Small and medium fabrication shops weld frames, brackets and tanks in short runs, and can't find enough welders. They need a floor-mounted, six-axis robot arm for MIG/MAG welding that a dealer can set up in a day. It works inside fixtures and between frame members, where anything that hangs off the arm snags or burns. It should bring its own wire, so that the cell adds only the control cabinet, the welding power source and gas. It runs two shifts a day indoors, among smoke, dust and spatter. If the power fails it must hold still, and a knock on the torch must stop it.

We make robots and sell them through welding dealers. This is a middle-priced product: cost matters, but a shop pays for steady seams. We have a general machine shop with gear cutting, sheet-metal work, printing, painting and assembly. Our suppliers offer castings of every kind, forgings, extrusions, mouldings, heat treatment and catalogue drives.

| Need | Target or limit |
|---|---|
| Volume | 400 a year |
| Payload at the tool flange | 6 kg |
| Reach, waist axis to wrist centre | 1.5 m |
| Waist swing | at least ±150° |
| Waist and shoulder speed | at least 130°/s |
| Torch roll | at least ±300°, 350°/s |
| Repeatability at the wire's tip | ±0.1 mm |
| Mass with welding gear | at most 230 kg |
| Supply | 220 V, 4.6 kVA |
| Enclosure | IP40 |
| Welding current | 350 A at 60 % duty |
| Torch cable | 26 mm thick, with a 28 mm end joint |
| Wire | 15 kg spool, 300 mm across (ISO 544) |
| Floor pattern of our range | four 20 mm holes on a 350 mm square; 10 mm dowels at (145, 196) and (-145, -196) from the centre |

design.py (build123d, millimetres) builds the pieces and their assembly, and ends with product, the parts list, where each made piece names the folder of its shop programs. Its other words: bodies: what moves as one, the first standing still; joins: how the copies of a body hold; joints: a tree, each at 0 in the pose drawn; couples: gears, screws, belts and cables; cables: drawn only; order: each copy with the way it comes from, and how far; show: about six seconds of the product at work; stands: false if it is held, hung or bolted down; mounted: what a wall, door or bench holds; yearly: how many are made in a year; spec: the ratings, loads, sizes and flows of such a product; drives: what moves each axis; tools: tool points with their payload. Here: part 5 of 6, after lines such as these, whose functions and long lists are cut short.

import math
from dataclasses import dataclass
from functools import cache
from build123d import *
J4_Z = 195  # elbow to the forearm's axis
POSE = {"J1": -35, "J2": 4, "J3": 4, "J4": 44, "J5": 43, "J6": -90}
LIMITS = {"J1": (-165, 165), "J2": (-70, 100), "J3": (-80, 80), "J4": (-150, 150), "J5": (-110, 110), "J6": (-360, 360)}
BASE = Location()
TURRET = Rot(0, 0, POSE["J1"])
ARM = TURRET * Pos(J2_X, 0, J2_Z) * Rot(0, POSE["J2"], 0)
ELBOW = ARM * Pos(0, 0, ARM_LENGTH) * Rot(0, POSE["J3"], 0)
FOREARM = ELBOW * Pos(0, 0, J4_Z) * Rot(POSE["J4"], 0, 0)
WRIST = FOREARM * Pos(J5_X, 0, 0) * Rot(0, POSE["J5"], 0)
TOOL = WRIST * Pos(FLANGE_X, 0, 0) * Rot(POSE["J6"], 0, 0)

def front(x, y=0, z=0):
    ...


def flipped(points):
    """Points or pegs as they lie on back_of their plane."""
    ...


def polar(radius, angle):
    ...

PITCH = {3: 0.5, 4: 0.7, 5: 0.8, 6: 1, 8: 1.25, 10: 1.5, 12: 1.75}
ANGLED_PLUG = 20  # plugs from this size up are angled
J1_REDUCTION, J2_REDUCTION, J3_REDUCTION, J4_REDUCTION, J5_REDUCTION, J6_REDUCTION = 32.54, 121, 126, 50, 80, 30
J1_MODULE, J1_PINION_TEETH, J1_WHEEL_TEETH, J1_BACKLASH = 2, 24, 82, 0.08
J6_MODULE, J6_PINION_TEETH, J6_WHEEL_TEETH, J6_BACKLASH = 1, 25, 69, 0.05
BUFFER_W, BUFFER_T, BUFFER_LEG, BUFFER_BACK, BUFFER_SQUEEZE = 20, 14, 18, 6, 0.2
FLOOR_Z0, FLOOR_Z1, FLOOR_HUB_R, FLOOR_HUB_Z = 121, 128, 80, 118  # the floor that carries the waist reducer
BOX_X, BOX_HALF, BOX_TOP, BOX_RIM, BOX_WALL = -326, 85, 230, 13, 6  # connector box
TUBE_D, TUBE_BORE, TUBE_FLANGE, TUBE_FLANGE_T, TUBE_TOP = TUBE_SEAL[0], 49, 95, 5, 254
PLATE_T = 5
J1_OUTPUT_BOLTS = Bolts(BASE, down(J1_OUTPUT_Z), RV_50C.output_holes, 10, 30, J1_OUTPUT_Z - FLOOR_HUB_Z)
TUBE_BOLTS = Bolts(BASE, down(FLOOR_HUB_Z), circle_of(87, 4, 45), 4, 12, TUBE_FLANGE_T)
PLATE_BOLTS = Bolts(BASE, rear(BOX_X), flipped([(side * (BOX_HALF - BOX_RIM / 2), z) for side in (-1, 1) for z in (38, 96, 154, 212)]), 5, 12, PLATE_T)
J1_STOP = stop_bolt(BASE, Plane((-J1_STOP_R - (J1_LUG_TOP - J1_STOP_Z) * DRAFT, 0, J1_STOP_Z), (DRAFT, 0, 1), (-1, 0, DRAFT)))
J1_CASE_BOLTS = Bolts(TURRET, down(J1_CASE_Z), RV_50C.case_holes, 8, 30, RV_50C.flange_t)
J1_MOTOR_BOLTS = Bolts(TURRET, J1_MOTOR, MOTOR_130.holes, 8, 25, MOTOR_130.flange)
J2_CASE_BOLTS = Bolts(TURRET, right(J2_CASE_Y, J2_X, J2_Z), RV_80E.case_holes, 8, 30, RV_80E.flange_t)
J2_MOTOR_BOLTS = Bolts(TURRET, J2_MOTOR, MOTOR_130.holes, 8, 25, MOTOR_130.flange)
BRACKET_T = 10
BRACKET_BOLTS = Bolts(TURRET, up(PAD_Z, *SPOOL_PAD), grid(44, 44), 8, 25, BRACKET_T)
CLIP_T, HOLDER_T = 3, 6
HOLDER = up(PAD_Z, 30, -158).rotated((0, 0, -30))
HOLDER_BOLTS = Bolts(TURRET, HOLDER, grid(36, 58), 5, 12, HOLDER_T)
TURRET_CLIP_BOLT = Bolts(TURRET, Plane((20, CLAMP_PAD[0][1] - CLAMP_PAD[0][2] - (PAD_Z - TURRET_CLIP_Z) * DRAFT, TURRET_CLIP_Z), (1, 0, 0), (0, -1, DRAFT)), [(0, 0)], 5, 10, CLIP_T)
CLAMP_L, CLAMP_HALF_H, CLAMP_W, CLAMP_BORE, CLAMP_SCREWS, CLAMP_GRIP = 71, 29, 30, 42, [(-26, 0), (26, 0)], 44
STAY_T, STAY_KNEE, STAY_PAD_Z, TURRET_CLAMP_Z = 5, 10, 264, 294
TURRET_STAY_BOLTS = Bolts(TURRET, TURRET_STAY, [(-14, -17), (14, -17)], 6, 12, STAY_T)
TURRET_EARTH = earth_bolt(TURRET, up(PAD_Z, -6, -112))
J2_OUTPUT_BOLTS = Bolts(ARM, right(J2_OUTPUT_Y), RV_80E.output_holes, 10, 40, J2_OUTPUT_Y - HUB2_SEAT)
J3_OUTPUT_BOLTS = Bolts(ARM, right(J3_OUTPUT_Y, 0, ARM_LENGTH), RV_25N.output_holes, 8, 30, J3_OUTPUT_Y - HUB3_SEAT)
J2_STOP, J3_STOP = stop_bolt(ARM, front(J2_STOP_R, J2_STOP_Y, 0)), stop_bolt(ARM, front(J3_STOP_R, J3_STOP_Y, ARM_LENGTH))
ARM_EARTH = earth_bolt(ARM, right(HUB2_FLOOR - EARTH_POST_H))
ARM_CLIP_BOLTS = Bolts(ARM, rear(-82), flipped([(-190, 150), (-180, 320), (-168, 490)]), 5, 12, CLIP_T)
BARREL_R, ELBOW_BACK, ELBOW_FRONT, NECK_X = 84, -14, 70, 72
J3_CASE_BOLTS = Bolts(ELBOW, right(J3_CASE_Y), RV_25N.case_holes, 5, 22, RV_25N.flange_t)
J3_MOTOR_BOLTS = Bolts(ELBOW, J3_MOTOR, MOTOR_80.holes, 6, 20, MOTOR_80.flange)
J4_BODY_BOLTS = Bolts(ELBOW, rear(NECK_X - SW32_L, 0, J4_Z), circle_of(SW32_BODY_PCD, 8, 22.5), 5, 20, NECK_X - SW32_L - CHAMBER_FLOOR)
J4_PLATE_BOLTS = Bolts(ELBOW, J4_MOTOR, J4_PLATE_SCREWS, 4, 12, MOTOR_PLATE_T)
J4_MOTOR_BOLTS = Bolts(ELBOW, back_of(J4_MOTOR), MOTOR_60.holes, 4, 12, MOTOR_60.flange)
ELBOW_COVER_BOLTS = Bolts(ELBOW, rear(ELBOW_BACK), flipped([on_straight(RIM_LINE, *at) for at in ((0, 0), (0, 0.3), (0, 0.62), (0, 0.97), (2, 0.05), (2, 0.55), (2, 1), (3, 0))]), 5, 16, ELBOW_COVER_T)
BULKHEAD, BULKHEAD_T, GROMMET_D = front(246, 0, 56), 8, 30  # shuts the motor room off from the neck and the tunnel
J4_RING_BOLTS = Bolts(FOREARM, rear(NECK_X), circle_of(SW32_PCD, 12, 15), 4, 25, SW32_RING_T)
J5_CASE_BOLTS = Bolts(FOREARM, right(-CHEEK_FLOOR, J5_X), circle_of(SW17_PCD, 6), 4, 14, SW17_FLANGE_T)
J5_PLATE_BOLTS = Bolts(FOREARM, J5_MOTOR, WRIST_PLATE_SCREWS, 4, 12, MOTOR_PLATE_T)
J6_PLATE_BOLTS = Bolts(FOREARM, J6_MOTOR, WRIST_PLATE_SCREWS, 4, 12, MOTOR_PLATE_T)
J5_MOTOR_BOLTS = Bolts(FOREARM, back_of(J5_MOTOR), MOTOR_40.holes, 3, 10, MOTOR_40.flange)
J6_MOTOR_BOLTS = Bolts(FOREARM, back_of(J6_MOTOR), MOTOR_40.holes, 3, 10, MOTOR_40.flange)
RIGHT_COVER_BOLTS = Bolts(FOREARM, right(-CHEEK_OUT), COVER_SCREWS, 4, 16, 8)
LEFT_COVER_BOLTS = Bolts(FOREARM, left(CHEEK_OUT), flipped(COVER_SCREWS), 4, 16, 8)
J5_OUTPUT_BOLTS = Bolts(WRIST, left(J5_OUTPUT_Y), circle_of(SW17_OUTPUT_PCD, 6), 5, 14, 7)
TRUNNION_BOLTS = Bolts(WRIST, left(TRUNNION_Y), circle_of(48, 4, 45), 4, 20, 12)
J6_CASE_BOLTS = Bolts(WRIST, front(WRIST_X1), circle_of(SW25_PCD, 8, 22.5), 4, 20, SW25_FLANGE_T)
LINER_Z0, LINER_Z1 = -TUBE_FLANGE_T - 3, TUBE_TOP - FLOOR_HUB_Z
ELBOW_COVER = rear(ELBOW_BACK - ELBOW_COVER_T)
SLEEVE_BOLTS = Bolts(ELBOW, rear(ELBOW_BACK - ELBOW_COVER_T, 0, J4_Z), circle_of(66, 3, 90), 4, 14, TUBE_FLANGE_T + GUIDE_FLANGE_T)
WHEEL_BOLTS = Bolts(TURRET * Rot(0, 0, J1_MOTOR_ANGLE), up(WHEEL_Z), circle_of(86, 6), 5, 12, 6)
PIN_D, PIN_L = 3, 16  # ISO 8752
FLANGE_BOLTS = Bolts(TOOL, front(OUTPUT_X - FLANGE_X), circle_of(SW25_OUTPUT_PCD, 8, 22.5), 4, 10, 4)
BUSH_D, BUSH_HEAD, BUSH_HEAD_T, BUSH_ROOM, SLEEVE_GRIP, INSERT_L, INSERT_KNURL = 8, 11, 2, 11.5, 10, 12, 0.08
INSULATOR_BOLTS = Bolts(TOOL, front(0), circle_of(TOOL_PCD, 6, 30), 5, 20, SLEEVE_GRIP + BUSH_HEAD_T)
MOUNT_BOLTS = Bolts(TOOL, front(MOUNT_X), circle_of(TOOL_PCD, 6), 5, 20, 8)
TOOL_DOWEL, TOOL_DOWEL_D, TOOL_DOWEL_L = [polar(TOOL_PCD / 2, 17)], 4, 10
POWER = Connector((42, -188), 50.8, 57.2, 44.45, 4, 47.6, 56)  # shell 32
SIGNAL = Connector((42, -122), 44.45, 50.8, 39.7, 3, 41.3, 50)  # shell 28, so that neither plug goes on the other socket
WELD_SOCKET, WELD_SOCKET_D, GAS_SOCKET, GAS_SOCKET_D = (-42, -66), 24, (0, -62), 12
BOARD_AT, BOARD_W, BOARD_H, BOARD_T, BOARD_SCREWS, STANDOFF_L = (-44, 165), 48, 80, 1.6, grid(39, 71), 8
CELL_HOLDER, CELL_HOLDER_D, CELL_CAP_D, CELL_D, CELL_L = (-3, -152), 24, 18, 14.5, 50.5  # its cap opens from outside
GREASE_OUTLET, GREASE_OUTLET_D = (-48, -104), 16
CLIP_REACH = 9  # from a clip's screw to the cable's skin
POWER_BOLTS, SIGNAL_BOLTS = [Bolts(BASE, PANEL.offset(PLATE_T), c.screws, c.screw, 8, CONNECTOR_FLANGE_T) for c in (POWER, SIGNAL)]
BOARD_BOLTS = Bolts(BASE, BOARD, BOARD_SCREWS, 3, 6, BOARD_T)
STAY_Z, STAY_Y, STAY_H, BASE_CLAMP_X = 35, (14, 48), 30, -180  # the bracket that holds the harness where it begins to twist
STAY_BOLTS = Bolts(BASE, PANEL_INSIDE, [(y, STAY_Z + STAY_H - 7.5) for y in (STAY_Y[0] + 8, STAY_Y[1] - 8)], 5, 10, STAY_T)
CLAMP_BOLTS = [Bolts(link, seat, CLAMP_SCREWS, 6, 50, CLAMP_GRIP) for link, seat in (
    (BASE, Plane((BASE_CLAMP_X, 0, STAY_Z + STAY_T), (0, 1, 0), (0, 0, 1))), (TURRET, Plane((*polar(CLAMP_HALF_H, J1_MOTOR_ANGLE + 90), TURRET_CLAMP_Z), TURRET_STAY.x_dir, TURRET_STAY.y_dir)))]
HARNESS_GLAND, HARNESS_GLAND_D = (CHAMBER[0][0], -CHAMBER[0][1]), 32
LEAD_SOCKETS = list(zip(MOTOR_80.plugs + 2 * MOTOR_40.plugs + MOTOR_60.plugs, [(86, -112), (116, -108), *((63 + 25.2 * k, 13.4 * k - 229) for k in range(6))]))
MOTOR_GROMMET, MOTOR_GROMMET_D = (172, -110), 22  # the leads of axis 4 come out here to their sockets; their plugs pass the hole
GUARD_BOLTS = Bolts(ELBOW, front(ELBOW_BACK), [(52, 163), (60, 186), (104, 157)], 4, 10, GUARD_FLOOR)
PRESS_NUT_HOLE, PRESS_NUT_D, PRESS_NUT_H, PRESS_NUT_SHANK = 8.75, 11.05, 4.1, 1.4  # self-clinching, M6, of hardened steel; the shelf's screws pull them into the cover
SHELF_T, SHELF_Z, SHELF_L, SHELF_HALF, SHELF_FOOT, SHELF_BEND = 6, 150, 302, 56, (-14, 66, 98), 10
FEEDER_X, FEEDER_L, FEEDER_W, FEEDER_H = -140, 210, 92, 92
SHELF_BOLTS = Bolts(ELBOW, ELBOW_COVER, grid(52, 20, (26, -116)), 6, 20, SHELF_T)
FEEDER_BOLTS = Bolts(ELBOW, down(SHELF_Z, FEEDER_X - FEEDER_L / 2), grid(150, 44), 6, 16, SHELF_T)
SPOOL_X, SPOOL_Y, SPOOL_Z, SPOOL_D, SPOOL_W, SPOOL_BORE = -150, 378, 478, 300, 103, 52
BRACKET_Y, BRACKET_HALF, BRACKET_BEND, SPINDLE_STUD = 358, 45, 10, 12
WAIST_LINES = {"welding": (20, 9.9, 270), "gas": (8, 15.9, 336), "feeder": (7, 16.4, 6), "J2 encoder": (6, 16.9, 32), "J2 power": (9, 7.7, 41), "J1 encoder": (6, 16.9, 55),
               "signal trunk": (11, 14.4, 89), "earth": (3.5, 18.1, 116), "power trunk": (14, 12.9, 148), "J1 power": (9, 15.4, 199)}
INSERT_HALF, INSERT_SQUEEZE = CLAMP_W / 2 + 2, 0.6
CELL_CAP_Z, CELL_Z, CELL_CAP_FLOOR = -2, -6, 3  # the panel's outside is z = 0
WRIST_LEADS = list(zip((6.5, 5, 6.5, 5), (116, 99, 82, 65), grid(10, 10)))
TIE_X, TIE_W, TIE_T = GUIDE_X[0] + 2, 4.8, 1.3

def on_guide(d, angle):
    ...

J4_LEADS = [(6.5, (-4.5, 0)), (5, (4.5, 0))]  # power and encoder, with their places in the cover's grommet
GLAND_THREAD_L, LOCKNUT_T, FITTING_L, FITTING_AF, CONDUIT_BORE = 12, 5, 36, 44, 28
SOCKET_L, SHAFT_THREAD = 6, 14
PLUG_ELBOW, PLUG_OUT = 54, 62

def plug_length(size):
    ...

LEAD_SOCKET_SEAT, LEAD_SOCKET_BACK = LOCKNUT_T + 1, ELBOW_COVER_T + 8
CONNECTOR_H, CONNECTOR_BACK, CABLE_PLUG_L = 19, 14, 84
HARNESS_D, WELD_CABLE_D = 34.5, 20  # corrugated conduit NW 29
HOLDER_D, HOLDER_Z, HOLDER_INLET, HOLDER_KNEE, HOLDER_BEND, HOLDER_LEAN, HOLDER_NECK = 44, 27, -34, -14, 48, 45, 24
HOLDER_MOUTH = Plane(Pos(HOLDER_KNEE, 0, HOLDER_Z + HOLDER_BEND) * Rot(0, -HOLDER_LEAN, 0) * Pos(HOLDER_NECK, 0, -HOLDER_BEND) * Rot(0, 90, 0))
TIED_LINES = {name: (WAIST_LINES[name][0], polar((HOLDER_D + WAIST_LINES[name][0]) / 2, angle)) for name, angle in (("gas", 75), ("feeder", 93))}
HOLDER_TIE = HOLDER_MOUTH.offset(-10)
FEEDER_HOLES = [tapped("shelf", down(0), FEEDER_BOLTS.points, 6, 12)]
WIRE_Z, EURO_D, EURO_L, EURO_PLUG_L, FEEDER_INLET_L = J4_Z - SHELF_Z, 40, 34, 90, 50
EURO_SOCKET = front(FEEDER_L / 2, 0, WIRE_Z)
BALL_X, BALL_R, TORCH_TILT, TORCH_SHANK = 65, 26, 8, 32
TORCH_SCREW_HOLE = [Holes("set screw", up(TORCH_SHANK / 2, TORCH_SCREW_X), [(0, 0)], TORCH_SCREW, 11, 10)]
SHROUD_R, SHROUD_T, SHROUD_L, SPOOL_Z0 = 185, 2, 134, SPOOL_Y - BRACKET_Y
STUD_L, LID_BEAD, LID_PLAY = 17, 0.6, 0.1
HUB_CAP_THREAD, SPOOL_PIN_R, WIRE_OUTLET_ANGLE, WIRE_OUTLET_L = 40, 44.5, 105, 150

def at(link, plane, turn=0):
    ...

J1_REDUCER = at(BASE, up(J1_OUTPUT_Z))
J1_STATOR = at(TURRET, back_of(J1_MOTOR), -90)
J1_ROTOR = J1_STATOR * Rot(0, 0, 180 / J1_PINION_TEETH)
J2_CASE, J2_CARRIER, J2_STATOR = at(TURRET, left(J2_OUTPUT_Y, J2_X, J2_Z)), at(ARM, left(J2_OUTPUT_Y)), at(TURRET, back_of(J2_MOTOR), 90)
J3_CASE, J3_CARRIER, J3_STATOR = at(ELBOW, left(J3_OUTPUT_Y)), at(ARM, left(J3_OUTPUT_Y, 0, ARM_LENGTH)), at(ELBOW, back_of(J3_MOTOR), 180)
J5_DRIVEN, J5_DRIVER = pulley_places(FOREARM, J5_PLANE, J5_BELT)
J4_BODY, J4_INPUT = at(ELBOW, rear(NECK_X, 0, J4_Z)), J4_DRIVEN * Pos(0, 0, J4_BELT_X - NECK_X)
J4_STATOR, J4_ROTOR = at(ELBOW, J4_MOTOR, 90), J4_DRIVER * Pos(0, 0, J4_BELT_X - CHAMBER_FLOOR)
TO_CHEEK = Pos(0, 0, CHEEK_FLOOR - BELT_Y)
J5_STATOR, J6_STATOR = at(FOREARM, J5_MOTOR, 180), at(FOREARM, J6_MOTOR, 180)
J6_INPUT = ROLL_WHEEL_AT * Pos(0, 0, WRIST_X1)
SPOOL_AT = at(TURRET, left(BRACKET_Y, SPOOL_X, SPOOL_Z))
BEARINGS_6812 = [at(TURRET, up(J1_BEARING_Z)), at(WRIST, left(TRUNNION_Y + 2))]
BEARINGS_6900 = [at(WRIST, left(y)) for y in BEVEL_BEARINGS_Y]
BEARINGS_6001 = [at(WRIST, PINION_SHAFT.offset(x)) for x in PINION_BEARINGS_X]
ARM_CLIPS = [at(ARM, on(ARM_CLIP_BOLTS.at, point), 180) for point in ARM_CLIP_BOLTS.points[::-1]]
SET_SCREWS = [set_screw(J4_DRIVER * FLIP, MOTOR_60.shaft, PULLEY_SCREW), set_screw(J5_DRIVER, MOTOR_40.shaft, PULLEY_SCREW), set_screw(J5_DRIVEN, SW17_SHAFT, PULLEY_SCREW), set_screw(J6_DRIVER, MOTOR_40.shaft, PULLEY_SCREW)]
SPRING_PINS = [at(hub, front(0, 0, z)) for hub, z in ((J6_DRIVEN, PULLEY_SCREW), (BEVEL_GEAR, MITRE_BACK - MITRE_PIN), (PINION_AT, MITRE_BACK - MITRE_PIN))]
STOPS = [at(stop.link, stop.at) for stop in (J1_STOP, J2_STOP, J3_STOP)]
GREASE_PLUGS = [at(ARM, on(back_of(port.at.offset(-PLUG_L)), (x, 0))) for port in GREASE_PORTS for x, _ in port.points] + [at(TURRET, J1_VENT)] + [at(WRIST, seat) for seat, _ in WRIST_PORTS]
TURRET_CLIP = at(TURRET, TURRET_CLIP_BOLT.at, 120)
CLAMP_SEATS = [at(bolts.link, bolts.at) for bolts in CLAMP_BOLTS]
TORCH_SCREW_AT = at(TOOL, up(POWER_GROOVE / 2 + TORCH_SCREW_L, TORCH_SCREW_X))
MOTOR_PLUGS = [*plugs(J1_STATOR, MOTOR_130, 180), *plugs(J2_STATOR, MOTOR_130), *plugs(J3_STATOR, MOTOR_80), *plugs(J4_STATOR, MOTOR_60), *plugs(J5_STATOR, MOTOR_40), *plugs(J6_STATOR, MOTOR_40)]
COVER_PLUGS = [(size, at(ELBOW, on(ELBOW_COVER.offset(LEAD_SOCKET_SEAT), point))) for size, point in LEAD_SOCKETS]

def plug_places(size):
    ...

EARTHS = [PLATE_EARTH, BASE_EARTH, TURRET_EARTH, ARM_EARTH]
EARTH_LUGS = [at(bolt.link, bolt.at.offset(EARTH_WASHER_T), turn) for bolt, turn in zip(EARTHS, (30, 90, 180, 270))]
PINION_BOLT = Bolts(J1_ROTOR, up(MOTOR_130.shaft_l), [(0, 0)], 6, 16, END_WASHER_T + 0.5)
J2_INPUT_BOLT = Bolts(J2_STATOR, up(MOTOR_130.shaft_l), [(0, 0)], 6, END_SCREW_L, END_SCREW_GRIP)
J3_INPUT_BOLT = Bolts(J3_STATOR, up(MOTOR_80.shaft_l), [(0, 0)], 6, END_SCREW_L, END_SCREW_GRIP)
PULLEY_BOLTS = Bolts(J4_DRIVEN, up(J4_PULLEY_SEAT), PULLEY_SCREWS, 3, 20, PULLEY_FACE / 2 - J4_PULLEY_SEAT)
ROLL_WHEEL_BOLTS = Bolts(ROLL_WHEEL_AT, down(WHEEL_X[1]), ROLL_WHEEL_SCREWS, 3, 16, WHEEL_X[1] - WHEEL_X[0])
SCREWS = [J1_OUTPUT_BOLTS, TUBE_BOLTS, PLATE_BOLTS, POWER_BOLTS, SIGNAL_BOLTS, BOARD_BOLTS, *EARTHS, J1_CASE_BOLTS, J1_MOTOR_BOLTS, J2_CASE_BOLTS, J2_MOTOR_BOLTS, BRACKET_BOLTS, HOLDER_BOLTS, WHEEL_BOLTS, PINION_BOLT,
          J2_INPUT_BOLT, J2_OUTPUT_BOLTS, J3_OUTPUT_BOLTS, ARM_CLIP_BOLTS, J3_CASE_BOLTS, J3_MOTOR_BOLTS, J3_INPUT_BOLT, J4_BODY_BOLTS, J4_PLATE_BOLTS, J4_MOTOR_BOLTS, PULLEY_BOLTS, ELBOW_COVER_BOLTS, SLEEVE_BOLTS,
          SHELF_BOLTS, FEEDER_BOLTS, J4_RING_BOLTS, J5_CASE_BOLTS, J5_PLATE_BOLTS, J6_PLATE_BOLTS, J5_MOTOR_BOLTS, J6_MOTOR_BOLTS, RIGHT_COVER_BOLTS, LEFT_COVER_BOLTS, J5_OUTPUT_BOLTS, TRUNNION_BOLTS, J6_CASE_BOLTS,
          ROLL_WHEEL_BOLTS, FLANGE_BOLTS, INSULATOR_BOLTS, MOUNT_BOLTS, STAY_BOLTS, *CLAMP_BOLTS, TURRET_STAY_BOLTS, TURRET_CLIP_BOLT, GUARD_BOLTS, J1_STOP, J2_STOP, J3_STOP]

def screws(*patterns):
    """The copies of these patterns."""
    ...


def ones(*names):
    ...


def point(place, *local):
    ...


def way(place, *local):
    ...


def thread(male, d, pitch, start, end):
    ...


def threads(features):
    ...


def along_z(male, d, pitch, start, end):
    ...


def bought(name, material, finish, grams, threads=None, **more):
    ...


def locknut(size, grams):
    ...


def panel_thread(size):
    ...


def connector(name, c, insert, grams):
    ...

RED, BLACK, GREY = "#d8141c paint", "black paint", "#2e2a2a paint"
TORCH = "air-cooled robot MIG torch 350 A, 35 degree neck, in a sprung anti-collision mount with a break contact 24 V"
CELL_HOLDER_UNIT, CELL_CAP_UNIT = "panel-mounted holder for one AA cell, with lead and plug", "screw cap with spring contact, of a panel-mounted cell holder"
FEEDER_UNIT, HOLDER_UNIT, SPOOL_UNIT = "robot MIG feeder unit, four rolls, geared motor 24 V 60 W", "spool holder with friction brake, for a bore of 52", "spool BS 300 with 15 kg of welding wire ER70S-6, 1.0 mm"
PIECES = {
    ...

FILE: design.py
    "Grease nipple": bought("straight grease nipple M6 x 1", "zinc steel", "zinc steel", 3.1, along_z(True, 6, 1, -5.5, 0)),
    **connector("Power", POWER, "insert 32-7, 7 poles of 41 A and 28 of 22 A, 500 V", 120), **connector("Signal", SIGNAL, "insert 28-21, 37 poles of 13 A", 90),
    "Welding socket": bought("insulated welding panel socket 70-95, 500 A", "plastic", "black plastic", 80, panel_thread(WELD_SOCKET_D)),
    "Gas coupling": bought("bulkhead push-in coupling for gas hose 8", "brass", "nickel", 20, panel_thread(GAS_SOCKET_D)),
    "Grease outlet": bought("bulkhead outlet with screw cap, for a grease hose 8", "brass", "nickel", 40, panel_thread(GREASE_OUTLET_D)),
    "Drain fitting": bought("straight push-in fitting M8 for a hose of 8", "brass", "nickel", 12, along_z(True, 8, PITCH[8], -TUBE_FLANGE_T, 0)),
    "Conduit fitting": bought("divisible conduit fitting M32 x 1.5 for corrugated conduit NW 29", "brass", "nickel", 110, panel_thread(HARNESS_GLAND_D)),
    "Grommet": bought("split rubber grommet for four leads, for a hole of 30", "rubber NBR", "black rubber", 11),
    "Cover grommet": bought("split rubber grommet for two leads, for a hole of 22", "rubber NBR", "black rubber", 5),
    "Holder tie": bought("nylon cable tie 4.8 wide, closed round a fitting, a hose and a lead", "PA6", "black plastic", 1),
    "Press nut": bought("self-clinching nut M6, hardened steel, for a hole of 8.75", "steel", "zinc steel", 2.5, along_z(False, 6, PITCH[6], -PRESS_NUT_SHANK, PRESS_NUT_H)),
    "Screw sleeve": bought("headed compression limiter for M5, 8 x 10, steel", "steel", "zinc steel", 3.5),
    "Threaded insert": bought("headed and knurled press-in insert M5 x 12, steel", "steel", "zinc steel", 4.4, along_z(False, 5, PITCH[5], -INSERT_L, BUSH_HEAD_T)),
    "Cable tie": bought("nylon cable tie 4.8 wide, closed round a tube and four leads", "PA6", "black plastic", 1), "Blanking plug": bought("push-in blanking plug for a bore of 12", "LDPE", "black plastic", 1),
    **locknut(12, 5), **locknut(16, 6), **locknut(20, 8), **locknut(24, 13), **locknut(32, 14),
    "Conduit holder": bought("divisible flanged 45 degree elbow for corrugated conduit NW 29", "PA6", "black plastic", 120),
    "Cable clip": bought("nylon P-clip 20 mm, M5", "PA6", "white plastic", 3),
    "Clamp half": bought("half body of a pipe clamp DIN 3015-1, group 5, bore 42, aluminium", "aluminium", "aluminium", 95),
    "Clamp insert": bought("slit multiple cable insert 42 for a pipe clamp, with ten bores", "rubber NBR", "black rubber", 24),
    "Earth lug": bought("crimp ring terminal M5, 2.5 mm2", "copper", "tin", 1.5), "Toothed washer": bought("toothed lock washer DIN 6797 A, M5", "spring steel", "zinc steel", 0.2),
    "Encoder cell": bought("lithium cell ER14505, 3.6 V 2.4 Ah", "steel", "#6a3fa0 plastic", 19),
    "Cell holder": bought(CELL_HOLDER_UNIT, "PA6", "black plastic", 16, panel_thread(CELL_HOLDER_D) + along_z(False, CELL_CAP_D, 1, 6, CELL_CAP_Z)),
    "Cell cap": bought(CELL_CAP_UNIT, "PA6", "black plastic", 6, along_z(True, CELL_CAP_D, 1, CELL_CAP_Z, 6)),
    "Cell contact": bought(CELL_HOLDER_UNIT, "brass", "nickel", 0.6), "Cell spring": bought(CELL_CAP_UNIT, "spring steel", "nickel", 0.4, flexible=True),
    "Standoff": bought("hexagon standoff M3 x 8, male and female", "brass", "brass", 1.5, along_z(True, 3, 0.5, -PLATE_T, 0) + along_z(False, 3, 0.5, STANDOFF_L, 2)),
    "Torch mount": bought(TORCH, "aluminium", "aluminium", 650), "Torch body": bought(TORCH, "aluminium", "aluminium", 380, threads(TORCH_SCREW_HOLE)),
    "Torch boot": bought("rubber boot of an anti-collision torch mount", "rubber", "black rubber", 30), "Neck nut": bought(TORCH, "brass", "brass", 70),
    "Cable swivel": bought("rotary joint with power pin of a through-arm torch cable, for 350 A, gas, wire and two signal cores", "brass", "brass", 100),
    "Euro plug": bought("Euro plug of a through-arm torch cable", "brass", "black plastic", 220, along_z(False, EURO_D, 2, 12, EURO_L)),
    "Neck lock": bought(TORCH, "plastic", "black plastic", 5), "Torch neck": bought(TORCH, "copper", "black plastic", 180), "Contact tip": bought(TORCH, "copper", "brass", 45), "Gas nozzle": bought(TORCH, "copper", "black nickel", 40),
    "Wire feeder": bought(FEEDER_UNIT, "aluminium", "aluminium", 2600, [*threads(FEEDER_HOLES), thread(True, EURO_D, 2, EURO_SOCKET.offset(10).origin, EURO_SOCKET.offset(EURO_L).origin)]), "Feeder motor": bought(FEEDER_UNIT, "steel", BLACK, 1900), "Pressure knob": bought(FEEDER_UNIT, "plastic", "black plastic", 20),
    "Spindle": bought(HOLDER_UNIT, "steel", "zinc steel", 520, along_z(True, SPINDLE_STUD, PITCH[SPINDLE_STUD], -BRACKET_T - STUD_L, -4)),
    "Spool hub": bought(HOLDER_UNIT, "PA6", "black plastic", 260, along_z(False, HUB_CAP_THREAD, 3, SPOOL_Z0 + SPOOL_W, 109)),
    "Hub cap": bought("screw cap M40 of a spool holder", "PA6", "black plastic", 50, along_z(True, HUB_CAP_THREAD, 3, SPOOL_Z0 + SPOOL_W - 12, SPOOL_Z0 + SPOOL_W)),
    "Spool": bought(SPOOL_UNIT, "PS", "black plastic", 750), "Welding wire": bought(SPOOL_UNIT, "steel", "copper", 15000),
    "Spool cover": bought("clear dust cover for a 300 mm spool, with conduit outlet", "PC", "clear", 620), "Spool lid": bought("snap-on lid of a spool cover", "PC", "clear", 300),
    "Dowel": {"bought": f"ISO2338 {TOOL_DOWEL_D}x{TOOL_DOWEL_L}"}, "Nut M12": {"bought": "ISO7040 M12"},
    "Grease plug": {"bought": "ISO4026 M8x8"}, "Set screw M4x5": {"bought": "ISO4026 M4x5"}, "Set screw M6x8": {"bought": "ISO4026 M6x8"}, "Set screw M6x10": {"bought": "ISO4026 M6x10"},
    **{f"Screw M{b.size}x{b.length}": {"bought": f"ISO4762 M{b.size}x{b.length}", "finish": "blackened steel"} for b in SCREWS},
}


def motor(size, copy=1):
    return [f"{part} {size}-{copy}" for part in ("Stator", "Brake", "Encoder", "Rotor")]


def numbered(name, *copies):
    return [f"{name}-{k}" for k in copies]


def bearing(size, copy):
    return [f"Bearing {size} {ring} ring-{copy}" for ring in ("outer", "inner")]


def plug_names(*chosen):
    return [f"Motor plug M{size}-{k}" for size, place in chosen for k, other in enumerate(plug_places(size), 1) if other is place]


def earthing(k):
    return [f"Toothed washer-{k}", f"Earth lug-{k}"]


M1, M2, M3, M4, M5, M6 = motor(130), motor(130, 2), motor(80), motor(60), motor(40), motor(40, 2)
TORCH_PARTS = ones("Torch body", "Neck nut", "Neck lock", "Torch neck", "Contact tip", "Gas nozzle")
FEEDER_PARTS = ones("Wire feeder", "Feeder motor", "Pressure knob")
COVER_SOCKETS = ones("Lead socket M17") + numbered("Lead socket M12", 1, 2, 3) + numbered("Lead socket M8", 1, 2, 3, 4)
COVER_NUTS = ones("Locknut M20") + numbered("Locknut M16", 2, 3, 4) + numbered("Locknut M12", 2, 3, 4, 5)
PRESS_NUTS, SCREW_SLEEVES, INSERTS = numbered("Press nut", 1, 2, 3, 4), numbered("Screw sleeve", *range(1, 7)), numbered("Threaded insert", *range(1, 7))
WRIST_PLUGS = numbered("Grease plug", 6, 7, 8, 9)

BODIES = {
    "base": ones("Base"),
    "turret": ones("Turret", "Waist reducer case", "Bearing 6812 outer ring", "Tube seal", "Conduit holder", "Shoulder reducer case", "Spool bracket", "Spool cover", "Spool lid", "Spindle", "Nut M12", "O-ring 179", "O-ring 187", "Grease plug-5") + M1[:3] + M2[:3]
    + plug_names(*MOTOR_PLUGS[:4]) + earthing(3) + numbered("O-ring 117", 1, 2) + numbered("Grease nipple", 1, 2) + screws(J1_CASE_BOLTS, J1_MOTOR_BOLTS, J2_CASE_BOLTS, J2_MOTOR_BOLTS, BRACKET_BOLTS, HOLDER_BOLTS, TURRET_EARTH)
    + ones("Clamp stay", "Clamp half-3", "Clamp half-4", "Clamp insert-2", "Cable clip-4", "Holder tie") + screws(TURRET_STAY_BOLTS, CLAMP_BOLTS[1], TURRET_CLIP_BOLT),

    "lower arm": ones("Lower arm", "Shoulder reducer carrier", "Elbow reducer carrier", "O-ring 98", "O-ring 54") + numbered("Stop bush", 2, 3) + numbered("Stop buffer", 2, 3) + numbered("Grease plug", 1, 2, 3, 4)
    + numbered("Cable clip", 1, 2, 3) + earthing(4) + screws(J2_OUTPUT_BOLTS, J3_OUTPUT_BOLTS, ARM_CLIP_BOLTS, J2_STOP, J3_STOP, ARM_EARTH),
    "elbow": ones("Elbow housing", "Elbow reducer case", "O-ring 74", "O-ring 110", "Grease nipple-3", "Forearm reducer body", "Forearm belt", "Forearm motor plate", "Chamber cover", "Forearm sleeve", "Conduit fitting", "Locknut M32", "Guide flange",
                  "Guide tube", "Cable tie", "Belt guard", "Cover grommet", "Feeder shelf", "Euro plug") + PRESS_NUTS + FEEDER_PARTS + M3[:3] + M4[:3] + plug_names(*MOTOR_PLUGS[4:8], *COVER_PLUGS) + COVER_SOCKETS + COVER_NUTS
    + screws(J3_CASE_BOLTS, J3_MOTOR_BOLTS, J4_BODY_BOLTS, J4_PLATE_BOLTS, J4_MOTOR_BOLTS, ELBOW_COVER_BOLTS, SLEEVE_BOLTS, GUARD_BOLTS, SHELF_BOLTS, FEEDER_BOLTS),
    "forearm": ones("Forearm", "Forearm reducer output", "Right cover", "Left cover", "Bend belt", "Roll belt", "Wrist reducer case", "Bearing 6812 outer ring-2", "Grommet") + numbered("Wrist motor plate", 1, 2) + M5[:3] + M6[:3]
    + plug_names(*MOTOR_PLUGS[8:]) + screws(J4_RING_BOLTS, J5_CASE_BOLTS, J5_PLATE_BOLTS, J6_PLATE_BOLTS, J5_MOTOR_BOLTS, J6_MOTOR_BOLTS, RIGHT_COVER_BOLTS, LEFT_COVER_BOLTS),
    "wrist": ones("Wrist body", "Wrist reducer output", "Trunnion", "Bore cap", "Bearing 6812 inner ring-2", "Bearing spacer", "Set screw M6x10", "Hub seal", "Bevel seal", "Roll reducer case") + WRIST_PLUGS
    + numbered("Bearing 6900 outer ring", 1, 2) + numbered("Bearing 6001 outer ring", 1, 2) + screws(J5_OUTPUT_BOLTS, TRUNNION_BOLTS, J6_CASE_BOLTS),
    "flange": ones("Tool flange", "Roll reducer output", "Dowel", "Wrist liner", "Insulator", "Torch mount", "Torch boot") + SCREW_SLEEVES + INSERTS + screws(FLANGE_BOLTS, INSULATOR_BOLTS, MOUNT_BOLTS),
    "torch": TORCH_PARTS + ones("Cable swivel", "Set screw M6x8"),
    "centre gear": ones("Centre gear", "Waist wheel", "Bearing 6812 inner ring") + screws(WHEEL_BOLTS),
    "J1 rotor": M1[3:] + ones("Waist pinion", "End washer") + screws(PINION_BOLT),
    "J2 rotor": M2[3:] + ones("Shoulder input gear") + screws(J2_INPUT_BOLT),
    "J3 rotor": M3[3:] + ones("Elbow input gear") + screws(J3_INPUT_BOLT),
    "J4 input": ones("Forearm wave generator", "Hollow pulley") + screws(PULLEY_BOLTS),
    "J4 rotor": M4[3:] + ones("Pulley 24", "Set screw M4x5-1"),
    "J5 input": ones("Wrist wave generator", "Pulley 20", "Set screw M4x5-3"),
    "J5 rotor": M5[3:] + ones("Pulley 18", "Set screw M4x5-2"),
    "J6 input": ones("Roll wave generator", "Roll wheel") + screws(ROLL_WHEEL_BOLTS),
    "roll pinion": ones("Roll pinion", "Mitre gear-2", "Spring pin-3", "Shim") + numbered("Bearing 6001 inner ring", 1, 2),
    "bevel shaft": ones("Bevel shaft", "Mitre gear", "Pinned pulley 18", "Spring pin-1", "Spring pin-2") + numbered("Bearing 6900 inner ring", 1, 2),
    "J6 rotor": M6[3:] + ones("Pulley 20-2", "Set screw M4x5-4"),
    "spool": ones("Spool hub", "Hub cap", "Spool", "Welding wire"),
}

X, Y, Z = (1, 0, 0), (0, 1, 0), (0, 0, 1)


def hinge(name, on, moves, place, axis, **more):
    limits = {"range": [end - POSE[name] for end in LIMITS[name]]} if name in LIMITS else {}
    return {"name": name, "type": "hinge", "on": on, "moves": moves, "at": point(place, 0, 0, 0), "axis": way(place, *axis), **limits, **more}


def shaft(name, on, place):
    return hinge(name, on, name, place, Z)


JOINTS = [
    hinge("J1", "base", "turret", J1_REDUCER, Z), hinge("J2", "turret", "lower arm", J2_CASE, Z), hinge("J3", "lower arm", "elbow", J3_CASE, Z),
    hinge("J4", "elbow", "forearm", FOREARM * Pos(NECK_X, 0, 0), X), hinge("J5", "forearm", "wrist", WRIST, Y), hinge("J6", "wrist", "flange", TOOL, X),
    shaft("centre gear", "turret", BEARINGS_6812[0]), shaft("J1 rotor", "turret", J1_STATOR), shaft("J2 rotor", "turret", J2_STATOR), shaft("J3 rotor", "elbow", J3_STATOR),
    shaft("J4 input", "elbow", J4_INPUT), shaft("J4 rotor", "elbow", J4_STATOR), shaft("J5 input", "forearm", J5_DRIVEN * TO_CHEEK), shaft("J5 rotor", "forearm", J5_STATOR),
    shaft("J6 input", "wrist", J6_INPUT), shaft("roll pinion", "wrist", BEARINGS_6001[0]), shaft("bevel shaft", "wrist", BEARINGS_6900[0]), shaft("J6 rotor", "forearm", J6_STATOR),
    hinge("spool", "turret", "spool", SPOOL_AT, Z, holds_by=ones("Spindle", "Spool hub")),
    {"name": "breakaway", "type": "ball", "on": "flange", "moves": "torch", "at": point(TOOL, BALL_X, 0, 0), "axis": way(TOOL, *X),
     "range": {move: [-TORCH_TILT, TORCH_TILT] for move in ("tilt", "lean", "turn")}, "holds_by": ones("Torch mount", "Torch body"), "flexes": "Torch boot-1"},
]

COUPLES = [
    {"follows": "centre gear", "drive": "J1", "ratio": -J1_REDUCTION, "between": ones("Centre gear", "Waist reducer carrier"), "unit": True},
    {"follows": "J1 rotor", "drive": "centre gear", "ratio": J1_WHEEL_TEETH / J1_PINION_TEETH, "between": ones("Waist pinion", "Waist wheel")},
    {"follows": "J2 rotor", "drive": "J2", "ratio": -J2_REDUCTION, "between": ones("Shoulder input gear", "Shoulder reducer carrier"), "unit": True},
    {"follows": "J3 rotor", "drive": "J3", "ratio": J3_REDUCTION, "between": ones("Elbow input gear", "Elbow reducer carrier"), "unit": True},
    {"follows": "J4 input", "drive": "J4", "ratio": J4_REDUCTION, "between": ones("Forearm wave generator", "Forearm reducer output"), "unit": True},
    {"follows": "J4 rotor", "drive": "J4 input", "between": ones("Pulley 24", "Hollow pulley"), "belt": "Forearm belt-1"},
    {"follows": "J5 input", "drive": "J5", "ratio": J5_REDUCTION, "between": ones("Wrist wave generator", "Wrist reducer output"), "unit": True},
    {"follows": "J5 rotor", "drive": "J5 input", "between": ones("Pulley 18", "Pulley 20"), "belt": "Bend belt-1"},
    {"follows": "J6 input", "drive": "J6", "ratio": -J6_REDUCTION, "between": ones("Roll wave generator", "Roll reducer output"), "unit": True},
    {"follows": "roll pinion", "drive": "J6 input", "ratio": -J6_WHEEL_TEETH / J6_PINION_TEETH, "between": ones("Roll pinion", "Roll wheel")},
    {"follows": "bevel shaft", "drive": "roll pinion", "ratio": -1, "between": numbered("Mitre gear", 1, 2)},
    {"follows": "J6 rotor", "drive": "bevel shaft", "between": ones("Pulley 20-2", "Pinned pulley 18"), "belt": "Roll belt-1"},
]

# Rated torque is the motor's through its gearing at 80 % (J4: 62 %, J6: 46 %, for their large seals), or the reducer's if that is less.
# At full speed the motors turn 3020, 3005, 4680, 3050, 4000 and 4940 rpm.
DRIVES = [{"joint": joint, "by": [parts[0], parts[3]], "rated": rated, "peak": peak, "speed": speed, "brake": True, **more} for joint, parts, rated, peak, speed, more in (
    ("J1", M1, 490, 1225, 163, {}), ("J2", M2, 695, 1960, 149, {}), ("J3", M3, 240, 612, 223, {}), ("J4", M4, 43, 96, 169, {}), ("J5", M5, 22, 56, 270, {}), ("J6", M6, 11, 30, 398, {"with": "J5"}))]

JOINS = [[*ones(a, b), kind] for a, b, kind in (
    ("Bearing 6812 outer ring", "Turret", "press"), ("Bearing 6812 inner ring", "Centre gear", "press"), ("Tube seal", "Turret", "press"),
    ("Bearing 6812 outer ring-2", "Forearm", "press"), ("Bearing 6812 inner ring-2", "Trunnion", "press"), ("Bore cap", "Wrist body", "press"),
    *((f"Bearing 6900 outer ring-{k}", "Trunnion", "glue") for k in (1, 2)), *((f"Bearing 6900 inner ring-{k}", "Bevel shaft", "press") for k in (1, 2)),
    *((f"Bearing 6001 inner ring-{k}", "Roll pinion", "press") for k in (1, 2)), ("Bearing 6001 outer ring-2", "Wrist body", "glue"), ("Hub seal", "Wrist body", "press"),
    ("Bevel seal", "Trunnion", "press"), ("Waist liner", "Waist tube", "press"), ("Cover grommet", "Chamber cover", "snap"), ("Holder tie", "Conduit holder", "tie"),
    *((nut, "Chamber cover", "press") for nut in PRESS_NUTS), *((insert, "Insulator", "press") for insert in INSERTS), *((f"Clamp insert-{k}", f"Clamp half-{2 * k}", "clamp") for k in (1, 2)),
    ("Dowel", "Tool flange", "press"), ("Torch boot", "Torch mount", "press"), ("Torch boot", "Torch body", "press"), ("Guide tube", "Guide flange", "weld"), ("Cable tie", "Guide tube", "tie"), ("Blanking plug", "Base", "press"), ("Grommet", "Forearm", "snap"), ("Spool lid", "Spool cover", "snap"),
    *((f"Spring pin-{k}", shaft, "press") for k, shaft in enumerate(("Bevel shaft", "Bevel shaft", "Roll pinion"), 1)), *((f"Spring pin-{k}", hub, "press") for k, hub in enumerate(("Pinned pulley 18", "Mitre gear-1", "Mitre gear-2"), 1)))]


# The order of assembly
def first(*copies):
    return {"put": ones(*copies)}


def put(copies, place, direction, travel):
    return {"put": [c if c.startswith("@") else ones(c)[0] for c in ([copies] if isinstance(copies, str) else copies)], "from": way(place, *direction), "travel": travel}


def screw(bolts):
    return put(screws(bolts), at(bolts.link, bolts.at), Z, bolts.length + 2)


def group(name, steps, *move):
    return [{"group": name, "steps": steps}, put("@" + name, *move)]


def laid(copy):
    """An endless belt is slipped over its pulleys with the motor slid in; then the motor is drawn back and its plate's screws are tightened"""
    return {"put": ones(copy), "in_place": "wound"}


def stretched(copy):
    """An O-ring or a boot is stretched over what it grips"""
    return {"put": ones(copy), "in_place": "opened"}


def pin(k):
    return put(f"Spring pin-{k}", SPRING_PINS[k - 1], Z, PIN_L + 4)


def end_stop(k, bolt):
    return [put(f"Stop buffer-{k}", STOPS[k - 1], X, BUFFER_W + 4), put(f"Stop bush-{k}", STOPS[k - 1], Z, 10), screw(bolt)]


def earth(k):
    return [*(put(copy, EARTH_LUGS[k - 1], Z, 10) for copy in earthing(k)), screw(EARTHS[k - 1])]


def harness_clamp(k):
    """It is closed on the harness, at the harness's mark, before its stay goes in."""
    return [*(put(copy, CLAMP_SEATS[k - 1], Z, 40) for copy in (f"Clamp half-{2 * k - 1}", f"Clamp insert-{k}", f"Clamp half-{2 * k}")), screw(CLAMP_BOLTS[k - 1])]


def grub(k):
    return put(f"Set screw M4x5-{k}", SET_SCREWS[k - 1], Z, 10)


def plug_in(*chosen):
    return [put(plug_names(plug), plug[1], Z, SOCKET_L + 2) for plug in chosen]


NX, NY, NZ = (-1, 0, 0), (0, -1, 0), (0, 0, -1)
PANEL_STEPS = [
    first("Connector plate"), put(["Power socket", "Signal socket"], BASE, NX, 30), screw(POWER_BOLTS), screw(SIGNAL_BOLTS), put(["Welding socket", "Gas coupling", "Grease outlet"], BASE, NX, 30), put(["Cell holder", "Cell contact"], BASE, NX, 65),
    put(["Locknut M24-1", "Locknut M24-2", "Locknut M12", "Locknut M16"], BASE, X, 60), put(numbered("Standoff", 1, 2, 3, 4), BASE, X, 10), put("Battery board", BASE, X, 10), screw(BOARD_BOLTS), *earth(1),
    put("Harness stay", BASE, X, 10), screw(STAY_BOLTS), *harness_clamp(1)]
WAIST_STEPS = [
    first("Turret"), put("Tube seal", BASE, NZ, 90), *group("waist reducer", [first("Waist reducer case", "Waist reducer carrier", "Centre gear"), stretched("O-ring 179"), put("Waist wheel", BASE, Z, 40), screw(WHEEL_BOLTS), put(bearing(6812, 1), BASE, Z, 20)], BASE, NZ, 110),
    screw(J1_CASE_BOLTS), put("O-ring 117-1", BASE, Z, 10),
    *group("waist motor", [first(*M1), put("Waist pinion", J1_ROTOR, Z, 60), put("End washer", J1_ROTOR, Z, 10), screw(PINION_BOLT)], BASE, Z, 90), screw(J1_MOTOR_BOLTS), put(["Grease nipple-1", "Grease plug-5"], BASE, Z, 10)]
ELBOW_STEPS = [
    first("Elbow housing"), *group("elbow reducer", [first("Elbow reducer case", "Elbow reducer carrier", "Elbow input gear"), stretched("O-ring 110")], ELBOW, NY, 140), screw(J3_CASE_BOLTS), put("O-ring 74", ELBOW, Y, 10), put(M3, ELBOW, Y, 50),
    screw(J3_MOTOR_BOLTS), screw(J3_INPUT_BOLT), put("Grease nipple-3", ELBOW, Y, 10), *plug_in(*MOTOR_PLUGS[4:6]),
    *group("forearm motor", [first(*M4), put("Forearm motor plate", J4_STATOR, Z, 40), screw(J4_MOTOR_BOLTS), put("Pulley 24", J4_STATOR, Z, 30), grub(1), *plug_in(*MOTOR_PLUGS[6:8])], ELBOW, NX, 160), screw(J4_PLATE_BOLTS)]
TRUNNION_STEPS = [
    first("Trunnion"), put(bearing(6812, 2), WRIST, Y, 20), put("Bevel seal", WRIST, NY, 20),
    *group("bevel shaft", [first("Bevel shaft"), put(bearing(6900, 1), WRIST, Y, 50), put("Mitre gear-1", WRIST, NY, 20), pin(2)], WRIST, NY, 55), put(bearing(6900, 2), WRIST, Y, 30)]  # each is pressed on by its inner ring
PINION_STEPS = [first("Roll pinion"), put(bearing(6001, 2), WRIST, NX, 85), put("Bearing spacer", WRIST, NX, 75), put(bearing(6001, 1), WRIST, NX, 25), put("Shim", WRIST, NX, 15), put("Mitre gear-2", WRIST, NX, 20), pin(3)]
ROLL_STEPS = [first("Roll reducer case", "Roll reducer output", "Roll wave generator"), put("Roll wheel", WRIST, NX, 10), screw(ROLL_WHEEL_BOLTS)]
FLANGE_STEPS = [first("Tool flange"), put("Dowel", WRIST, X, 10)]  # the dowel is pressed in with the flange's back on an anvil
FOREARM_STEPS = [
    first("Forearm"), put("Wrist body", FOREARM, X, 160), put(["Wrist reducer case", "Wrist reducer output", "Wrist wave generator"], FOREARM, NY, 50), screw(J5_CASE_BOLTS), screw(J5_OUTPUT_BOLTS),
    put("Bore cap", WRIST, NY, 10), *group("trunnion", TRUNNION_STEPS, FOREARM, Y, 60), screw(TRUNNION_BOLTS),
    *group("pinion shaft", PINION_STEPS, WRIST, X, 110), put("Set screw M6x10", WRIST, NZ, 15), put("Hub seal", WRIST, X, 40), *group("roll reducer", ROLL_STEPS, WRIST, X, 40), screw(J6_CASE_BOLTS),
    *group("tool flange", FLANGE_STEPS, WRIST, X, 75), screw(FLANGE_BOLTS), *(put(plug, place, Z, 12) for plug, place in zip(WRIST_PLUGS, GREASE_PLUGS[5:])),
    {"put": ones("Grommet"), "path": [way(FOREARM, -14, 0, 0), way(FOREARM, 0, 0, -120)]},
    *group("bend motor", [first(*M5), put("Wrist motor plate-1", J5_STATOR, Z, 30), screw(J5_MOTOR_BOLTS), put("Pulley 18", J5_STATOR, Z, 30), grub(2), *plug_in(*MOTOR_PLUGS[8:10])], FOREARM, NY, 140), screw(J5_PLATE_BOLTS),
    *group("roll motor", [first(*M6), put("Wrist motor plate-2", J6_STATOR, Z, 30), screw(J6_MOTOR_BOLTS), put("Pulley 20-2", J6_STATOR, Z, 30), grub(4), *plug_in(*MOTOR_PLUGS[10:])], FOREARM, Y, 180), screw(J6_PLATE_BOLTS),
    put("Pulley 20", FOREARM, NY, 30), grub(3), put("Pinned pulley 18", FOREARM, Y, 30), pin(1), laid("Bend belt"), laid("Roll belt"),
    put("Right cover", FOREARM, NY, 30), screw(RIGHT_COVER_BOLTS), put("Left cover", FOREARM, Y, 30), screw(LEFT_COVER_BOLTS),
    put(["Forearm reducer body", "Forearm reducer output", "Forearm wave generator"], FOREARM, NX, 20), screw(J4_RING_BOLTS)]
COVER_STEPS = [first("Chamber cover"), put(PRESS_NUTS, ELBOW, X, 10), put("Conduit fitting", ELBOW, NX, 20), put("Locknut M32", ELBOW, X, 7),
               put(COVER_SOCKETS, ELBOW, X, 13), put(COVER_NUTS, ELBOW, NX, 15), put("Belt guard", ELBOW, X, 35), screw(GUARD_BOLTS)]

ORDER = [
    first("Base"), *end_stop(1, J1_STOP), put("Blanking plug", BASE, NX, 10), put("O-ring 74-2", BASE, Z, 10), *group("waist", WAIST_STEPS, BASE, Z, 100), screw(J1_OUTPUT_BOLTS), put("O-ring 74-3", BASE, NZ, 10), put("Waist tube", BASE, NZ, 170), screw(TUBE_BOLTS),
    put("Drain fitting", BASE, NZ, 10), put("Waist liner", BASE, Z, 160),
    *group("shoulder reducer", [first("Shoulder reducer case", "Shoulder reducer carrier", "Shoulder input gear"), stretched("O-ring 187")], TURRET, NY, 140), screw(J2_CASE_BOLTS), put("O-ring 117-2", TURRET, Y, 10), put(M2, TURRET, Y, 70),
    screw(J2_MOTOR_BOLTS), screw(J2_INPUT_BOLT), put("Grease nipple-2", TURRET, Y, 10), put("Conduit holder", BASE, Z, 10), screw(HOLDER_BOLTS),
    *group("lower arm", [first("Lower arm"), *end_stop(2, J2_STOP), *end_stop(3, J3_STOP), put(["O-ring 98", "O-ring 54"], ARM, Y, 10), put(numbered("Grease plug", 1, 2, 3, 4), ARM, NY, 18)], ARM, NY, 40), screw(J2_OUTPUT_BOLTS),
    *group("elbow", ELBOW_STEPS, ARM, Y, 50), screw(J3_OUTPUT_BOLTS), *group("forearm", FOREARM_STEPS, ELBOW, X, 80), screw(J4_BODY_BOLTS),
    put("Hollow pulley", ELBOW, NX, 30), screw(PULLEY_BOLTS), laid("Forearm belt"), *group("chamber cover", COVER_STEPS, ELBOW, NX, 40), screw(ELBOW_COVER_BOLTS), put("Cover grommet", ELBOW, NX, 12), put("Forearm sleeve", ELBOW, NX, 130),
    *group("guide", [first("Guide tube"), put("Guide flange", ELBOW, NZ, 50)], ELBOW, NX, 240), screw(SLEEVE_BOLTS), {"put": ones("Cable tie"), "in_place": "tied"}, *plug_in(*COVER_PLUGS),
    *group("turret clamp", [first("Clamp stay"), *harness_clamp(2)], BASE, Z, 30), screw(TURRET_STAY_BOLTS), put("Cable clip-4", TURRET_CLIP, Z, 10), screw(TURRET_CLIP_BOLT), {"put": ones("Holder tie"), "in_place": "tied"},
    *plug_in(*MOTOR_PLUGS[:4]), *earth(2), *earth(3), *earth(4), *group("connector plate", PANEL_STEPS, BASE, NX, 180), screw(PLATE_BOLTS),
    put("Encoder cell", BASE, NX, 65), put(["Cell cap", "Cell spring"], BASE, NX, 15), put(["Power plug", "Signal plug"], BASE, NX, 20),
    put("Wrist liner", TOOL, X, 85), *group("insulator", [first("Insulator"), put(INSERTS, TOOL, NX, 25), put(SCREW_SLEEVES, TOOL, X, 25)], TOOL, X, 10), screw(INSULATOR_BOLTS),
    put(["Torch mount", *TORCH_PARTS], TOOL, X, 20), screw(MOUNT_BOLTS), stretched("Torch boot"),
    # The torch cable comes from behind, swivel first, through the guide tube, the fork and the wrist; the feeder follows on its Euro plug
    put("Feeder shelf", ELBOW, NX, 10), screw(SHELF_BOLTS), put("Cable swivel", TOOL, NX, 140), put("Set screw M6x8", TORCH_SCREW_AT, Z, 35),
    *group("feeder", [first(*FEEDER_PARTS), put("Euro plug", ELBOW, X, 25)], ELBOW, NX, 220), screw(FEEDER_BOLTS), put(numbered("Cable clip", 1, 2, 3), ARM, NX, 10), screw(ARM_CLIP_BOLTS),
    put("Spool bracket", BASE, Z, 10), screw(BRACKET_BOLTS), put("Spool cover", TURRET, Y, 10), put(["Spindle", "Spool hub"], TURRET, Y, 160), put("Nut M12", TURRET, NY, 20),
    put(["Spool", "Welding wire"], TURRET, Y, 130), put("Hub cap", TURRET, Y, 30), put("Spool lid", TURRET, Y, 20),
]

LINKS = {"base": BASE, "turret": TURRET, "lower arm": ARM, "elbow": ELBOW, "forearm": FOREARM, "wrist": WRIST, "flange": TOOL, "torch": TOOL}


def via(link, *stops):
    """Points with their directions, in a link's own frame."""
    return [[link, point(LINKS[link], *place), way(LINKS[link], *Vector(heading).normalized())] for place, heading in stops]


def into(link, plug, way_in=1):
    size, place = plug
    end, heading = ((PLUG_OUT, 0, PLUG_ELBOW), X) if size >= ANGLED_PLUG else ((0, 0, plug_length(size)), Z)
    return [[link, point(place, *end), way(place, *(Vector(heading) * -way_in))]]


def out_of(link, plug):
    return into(link, plug, -1)


def at_lug(link, k, way_out):
    return [[link, point(EARTH_LUGS[k - 1], 16, 0, 2.6), way(EARTH_LUGS[k - 1], way_out, 0, 0)]]


def cable(d, *runs, finish="black rubber"):
    return {"d": d, "finish": finish, "through": [stop for run in runs for stop in run]}


def behind(socket, back, y=0, z=0):
    """Where a lead leaves the back of something on the connector plate."""
    return BOX_X - PLATE_T + back, socket[0] + y, z - socket[1]


# The harness's middle under the floor: x, z and slope. From the base's clamp it dips under the skirt, and sweeps up into the liner.
BASE_CLAMP_Z, DIP_Z = STAY_Z + STAY_T + CLAMP_HALF_H, 40
DIP_R = FLOOR_HUB_Z + LINER_Z0 - DIP_Z
WAIST_WAY = [(BASE_CLAMP_X - INSERT_HALF, BASE_CLAMP_Z, 0), (BASE_CLAMP_X + INSERT_HALF, BASE_CLAMP_Z, 0), ((BASE_CLAMP_X + INSERT_HALF - DIP_R) / 2, (BASE_CLAMP_Z + DIP_Z) / 2, -33),
             *((polar(DIP_R, slope - 90)[0] - DIP_R, polar(DIP_R, slope - 90)[1] + DIP_R + DIP_Z, slope) for slope in (0, 45, 90))]


def between_the_clamps(line):
    """From the base's clamp up the liner, where it twists with axis 1, and through the turret's clamp."""
    _, radius, angle = WAIST_LINES[line]
    u, v = polar(radius, angle)
    under = [((x + polar(u, slope)[1], v, z - polar(u, slope)[0]), (polar(1, slope)[0], 0, polar(1, slope)[1])) for x, z, slope in WAIST_WAY]
    half = angle + POSE["J1"] / 2
    twisted = ((*polar(radius, half), (FLOOR_HUB_Z + TUBE_TOP) / 2), (*polar(radius * math.radians(POSE["J1"]), half + 90), TUBE_TOP - FLOOR_HUB_Z))
    return via("base", *under, twisted) + via("turret", *(((u, v, TURRET_CLAMP_Z + side * INSERT_HALF), Z) for side in (-1, 1)))


def up_the_waist(line, start, *runs):
    """A line from the back of the connector plate, through the waist and on."""
    held = between_the_clamps(line)
    run = Vector(held[0][1]) - Vector(start)
    halfway = tuple(Vector(start) + run / 2), (run.X - run.length ** 2 / (2.2 * run.X), run.Y, run.Z)
    return cable(WAIST_LINES[line][0], via("base", (start, X), halfway), held, *runs)


def at_holder(plane, *place):
    spot = at(at(TURRET, HOLDER), plane)
    return [["turret", point(spot, *place), way(spot, *Z)]]


def to_holder(y):
    return at_holder(front(HOLDER_INLET, 0, HOLDER_Z), y, 0, 0)


def off_the_cover(x, y, z, heading, radius=19):
    """A lead stands off the cover's inside, and turns along the chamber's floor."""
    u, v = polar(1, heading)
    return [((x + radius * s, y + radius * (1 - c) * u, z + radius * (1 - c) * v), Vector(c, s * u, s * v)) for c, s in (polar(1, turn) for turn in (0, 45, 90))]


def from_fitting(angle, heading):
    y, z = polar(9, angle)
    return via("elbow", *off_the_cover(ELBOW_COVER.origin.X + GLAND_THREAD_L, y + HARNESS_GLAND[0], z - HARNESS_GLAND[1], heading))


def to_socket(k, heading, radius=17):
    y, v = LEAD_SOCKETS[k][1]
    return via("elbow", *((place, -along) for place, along in off_the_cover(ELBOW_COVER.origin.X + LEAD_SOCKET_BACK, y, -v, heading + 180, radius)[::-1]))


def round_the_pulley(k):
    """To the sockets of axes 5, 6 and 4, in the trough outside the belt's guard."""
    radius, x = 51.5 + 3.2 * k, 8 + 3.5 * (k % 2)
    arc = [((x, u, J4_Z + v), (0, v, -u)) for u, v in (polar(radius, angle) for angle in (195, 150, 105, 65)[:3 + (k > 0)])]
    return from_fitting(45 + 38 * k, 104 + 3 * k) + via("elbow", *arc) + to_socket(k + 2, -28)


def through_cover(k):
    """The leads of axis 4 pass under their motor's plate, and come out through the cover's grommet."""
    y, z = [a + b for a, b in zip(flipped([MOTOR_GROMMET])[0], J4_LEADS[k][1])]
    return via("elbow", *(((x, y, z), NX) for x in (ELBOW_BACK + 3, ELBOW_COVER.origin.X - 3)))


def through_forearm(k):
    """From the cover's socket along the guide tube, round which it winds with axis 4, and through the grommet."""
    d, angle, (y, z) = WRIST_LEADS[k]
    (u, v), (side, height) = on_guide(d, angle), LEAD_SOCKETS[k + 2][1]
    wound = [on_guide(d + 0.6, angle - share * POSE["J4"]) for share in (0.7, 0)]
    loop = via("elbow", ((-86 - 7 * k, (u + side) / 2, (J4_Z + v - height) / 2 + 6), (0, u - side, J4_Z + v + height)), ((TIE_X - 8, u, J4_Z + v), X), ((TIE_X + 20, u, J4_Z + v), X))
    return out_of("elbow", COVER_PLUGS[k + 2]) + loop + via("forearm", ((40, *wound[0]), X), ((150, *wound[1]), X), *(((BULKHEAD.origin.X + x, y, BULKHEAD.origin.Z + z), X) for x in (-3, BULKHEAD_T + 3)))


def beside_the_conduit(line, y):
    """From the tie on the conduit's holder through the lower arm's hollow, and out at its top."""
    return at_holder(HOLDER_TIE, *TIED_LINES[line][1], TIE_W / 2) + via("lower arm", ((-52, y - 4, 60), (0.2, 0, 1)), ((-24, y, 400), Z), ((-28, y - 15, 550), (-0.4, -0.2, 1)), ((-190, y - 25, 610), (-1, 0.1, 0.6)))

CLIP_CENTRE = (WELD_CABLE_D / 2 + CLIP_REACH, 0, (WELD_CABLE_D + CLIP_T) / 2)
SHELF_END, FEEDER_MOTOR_END = FEEDER_X - FEEDER_L, FEEDER_X - FEEDER_L / 2 - 132
EARTH_WIRE = "green plastic"

# Supply: 220 V, 4.6 kVA, from the controller's cabinet, which holds the main switch and fuses, the six servo drives, the 24 V supply, the brake relays and the two-channel stop circuit that cuts the drives.
# Power socket: drives 1 and 2 (220 V, 8.3 A, 25 A peak, 1.5 mm2) and the earth on its seven poles of 41 A, to the waist and shoulder motors by their own leads; drive 3 (4.4 A, 13 A peak, 0.75 mm2)
#   and drives 4 to 6 (1.6 A, 5 A peak, 0.5 mm2) on twelve of its poles of 22 A, by the power trunk; the six brakes (24 V, 0.9 A at most, from the cabinet's relays) on twelve more.
#   Each motor's lead carries its brake and its earth. Wires of 2.5 mm2 bond the connector plate, the base, the turret and the lower arm; the elbow and the forearm are earthed by the bare flanges of their motors.
# Signal socket: 5 V 0.2 A and an RS-485 pair for each encoder, to its drive; axes 1 and 2 by their own leads, axes 3 to 6 by the signal trunk. The feeder's lead carries its motor and gas valve (24 V, 3 A),
#   and the break contact of the torch's mount (24 V, 20 mA), which reaches the Euro plug by two cores of the torch cable and lies in the stop circuit.
#   The cell in the connector plate (3.6 V, 0.1 mA) feeds all six encoders through the battery board, with its fuse and blocking diode, while the cabinet is off; it is changed from outside, with the cabinet on.
# The two trunks (14 and 11, in a bore of 28) run in the conduit from the turret to the belt chamber, where they fan out to the cover's eight sockets; plugged leads go on from there to axes 3 to 6.
# Welding socket: 350 A at 60 %, by 95 mm2 (18 W a metre) to the feeder, and on by the torch cable. Gas coupling: by a hose of 8 to the feeder's valve. Grease outlet: by a hose of 8 from under the waist reducer.
CABLES = [
    cable(26, via("base", (behind(POWER.at, -CABLE_PLUG_L), NX), ((-580, 10, 135), (-1, -0.4, -0.7)), ((-650, -150, 13), (-0.1, -1, -0.1)))),
    cable(24, via("base", (behind(SIGNAL.at, -CABLE_PLUG_L), NX), ((-540, 15, 75), (-1, -0.5, -0.7)), ((-590, -150, 12), (-0.1, -1, 0)))),
    up_the_waist("J1 power", behind(POWER.at, CONNECTOR_BACK, -11, 8), via("turret", ((-29, -16, 343), (-1, -0.7, 0.7)), ((-81, -55, 333), (-1, -0.4, -0.6))), into("turret", MOTOR_PLUGS[0])),
    up_the_waist("J1 encoder", behind(SIGNAL.at, CONNECTOR_BACK, 11, -3), via("turret", ((-25, 1, 371), (-1, -0.4, 0.5))), into("turret", MOTOR_PLUGS[1])),
    up_the_waist("J2 power", behind(POWER.at, CONNECTOR_BACK, 9, -10), via("turret", ((40, 19, 466), (0.7, 0.6, 1))), into("turret", MOTOR_PLUGS[2])),
    up_the_waist("J2 encoder", behind(SIGNAL.at, CONNECTOR_BACK, 4, -10), via("turret", ((2, 20, 480), (0, 0.1, 1)), ((30, 140, 590), (0.3, 1, 0.3))), into("turret", MOTOR_PLUGS[3])),
    up_the_waist("power trunk", behind(POWER.at, CONNECTOR_BACK, 6, 6), via("turret", ((-90, -18, 389), (-1, -0.7, 0)), ((-120, -93, 348), (0.4, -0.9, -1))), to_holder(6)),
    up_the_waist("signal trunk", behind(SIGNAL.at, CONNECTOR_BACK, 3, 7), via("turret", ((-33, -29, 370), (-0.9, -1, 0.1)), ((-51, -119, 325), (0.6, -1, -0.7))), to_holder(-7)),
    cable(HARNESS_D, at_holder(HOLDER_MOUTH, 0, 0, 0), via("lower arm", ((32, -186, 148), (0.3, 0.2, 1)), ((10, -152, 450), Z), ((-16, -172, 562), (-0.7, -0.3, 1))),
          via("elbow", ((-160, -140, 68), (-0.3, 0.7, 0.7)), ((ELBOW_COVER.origin.X - FITTING_L, HARNESS_GLAND[0], -HARNESS_GLAND[1]), X))),
    up_the_waist("gas", behind(GAS_SOCKET, 24), via("turret", ((19, -33, 346), (0.2, -1, 0.3)), ((42, -107, 310), (0.5, -1, -0.5))), beside_the_conduit("gas", -160), via("elbow", ((-420, -115, 125), (-0.6, 1, 0.3)), ((SHELF_END - 22, -28, SHELF_Z + 12), X))),
    up_the_waist("feeder", behind(SIGNAL.at, CONNECTOR_BACK, -9, -3), via("turret", ((30, -30, 346), (0.4, -1, 0)), ((44, -105, 319), (0, -1, -0.6))), beside_the_conduit("feeder", -150),
                 via("elbow", ((-415, -100, 112), (-0.6, 1, 0.3)), ((-450, 30, 150), (0.1, 1, 0.6)), ((FEEDER_MOTOR_END, FEEDER_W / 2 + 31, SHELF_Z + FEEDER_H / 2), X))),
    up_the_waist("welding", behind(WELD_SOCKET, 24), via("turret", ((-34, -60, 395), (-0.8, -1, 0.4)), ((-120, -167, 337), (-0.1, -0.6, -1)), ((-69, -215, 259), (1, -0.3, -0.4))), [["turret", point(TURRET_CLIP, *CLIP_CENTRE), way(TURRET_CLIP, *NY)]],
                 via("turret", ((165, -272, 410), (-0.1, 0, 1))), [["lower arm", point(clip, *CLIP_CENTRE), way(ARM, *Z)] for clip in ARM_CLIPS], via("lower arm", ((-190, -222, 660), (-0.6, 0, 1))),
                 via("elbow", ((-320, -115, 215), (0.3, 0.8, 0.6)), ((FEEDER_X - 26, -FEEDER_W / 2 - 12, SHELF_Z + FEEDER_H - 12), X))),
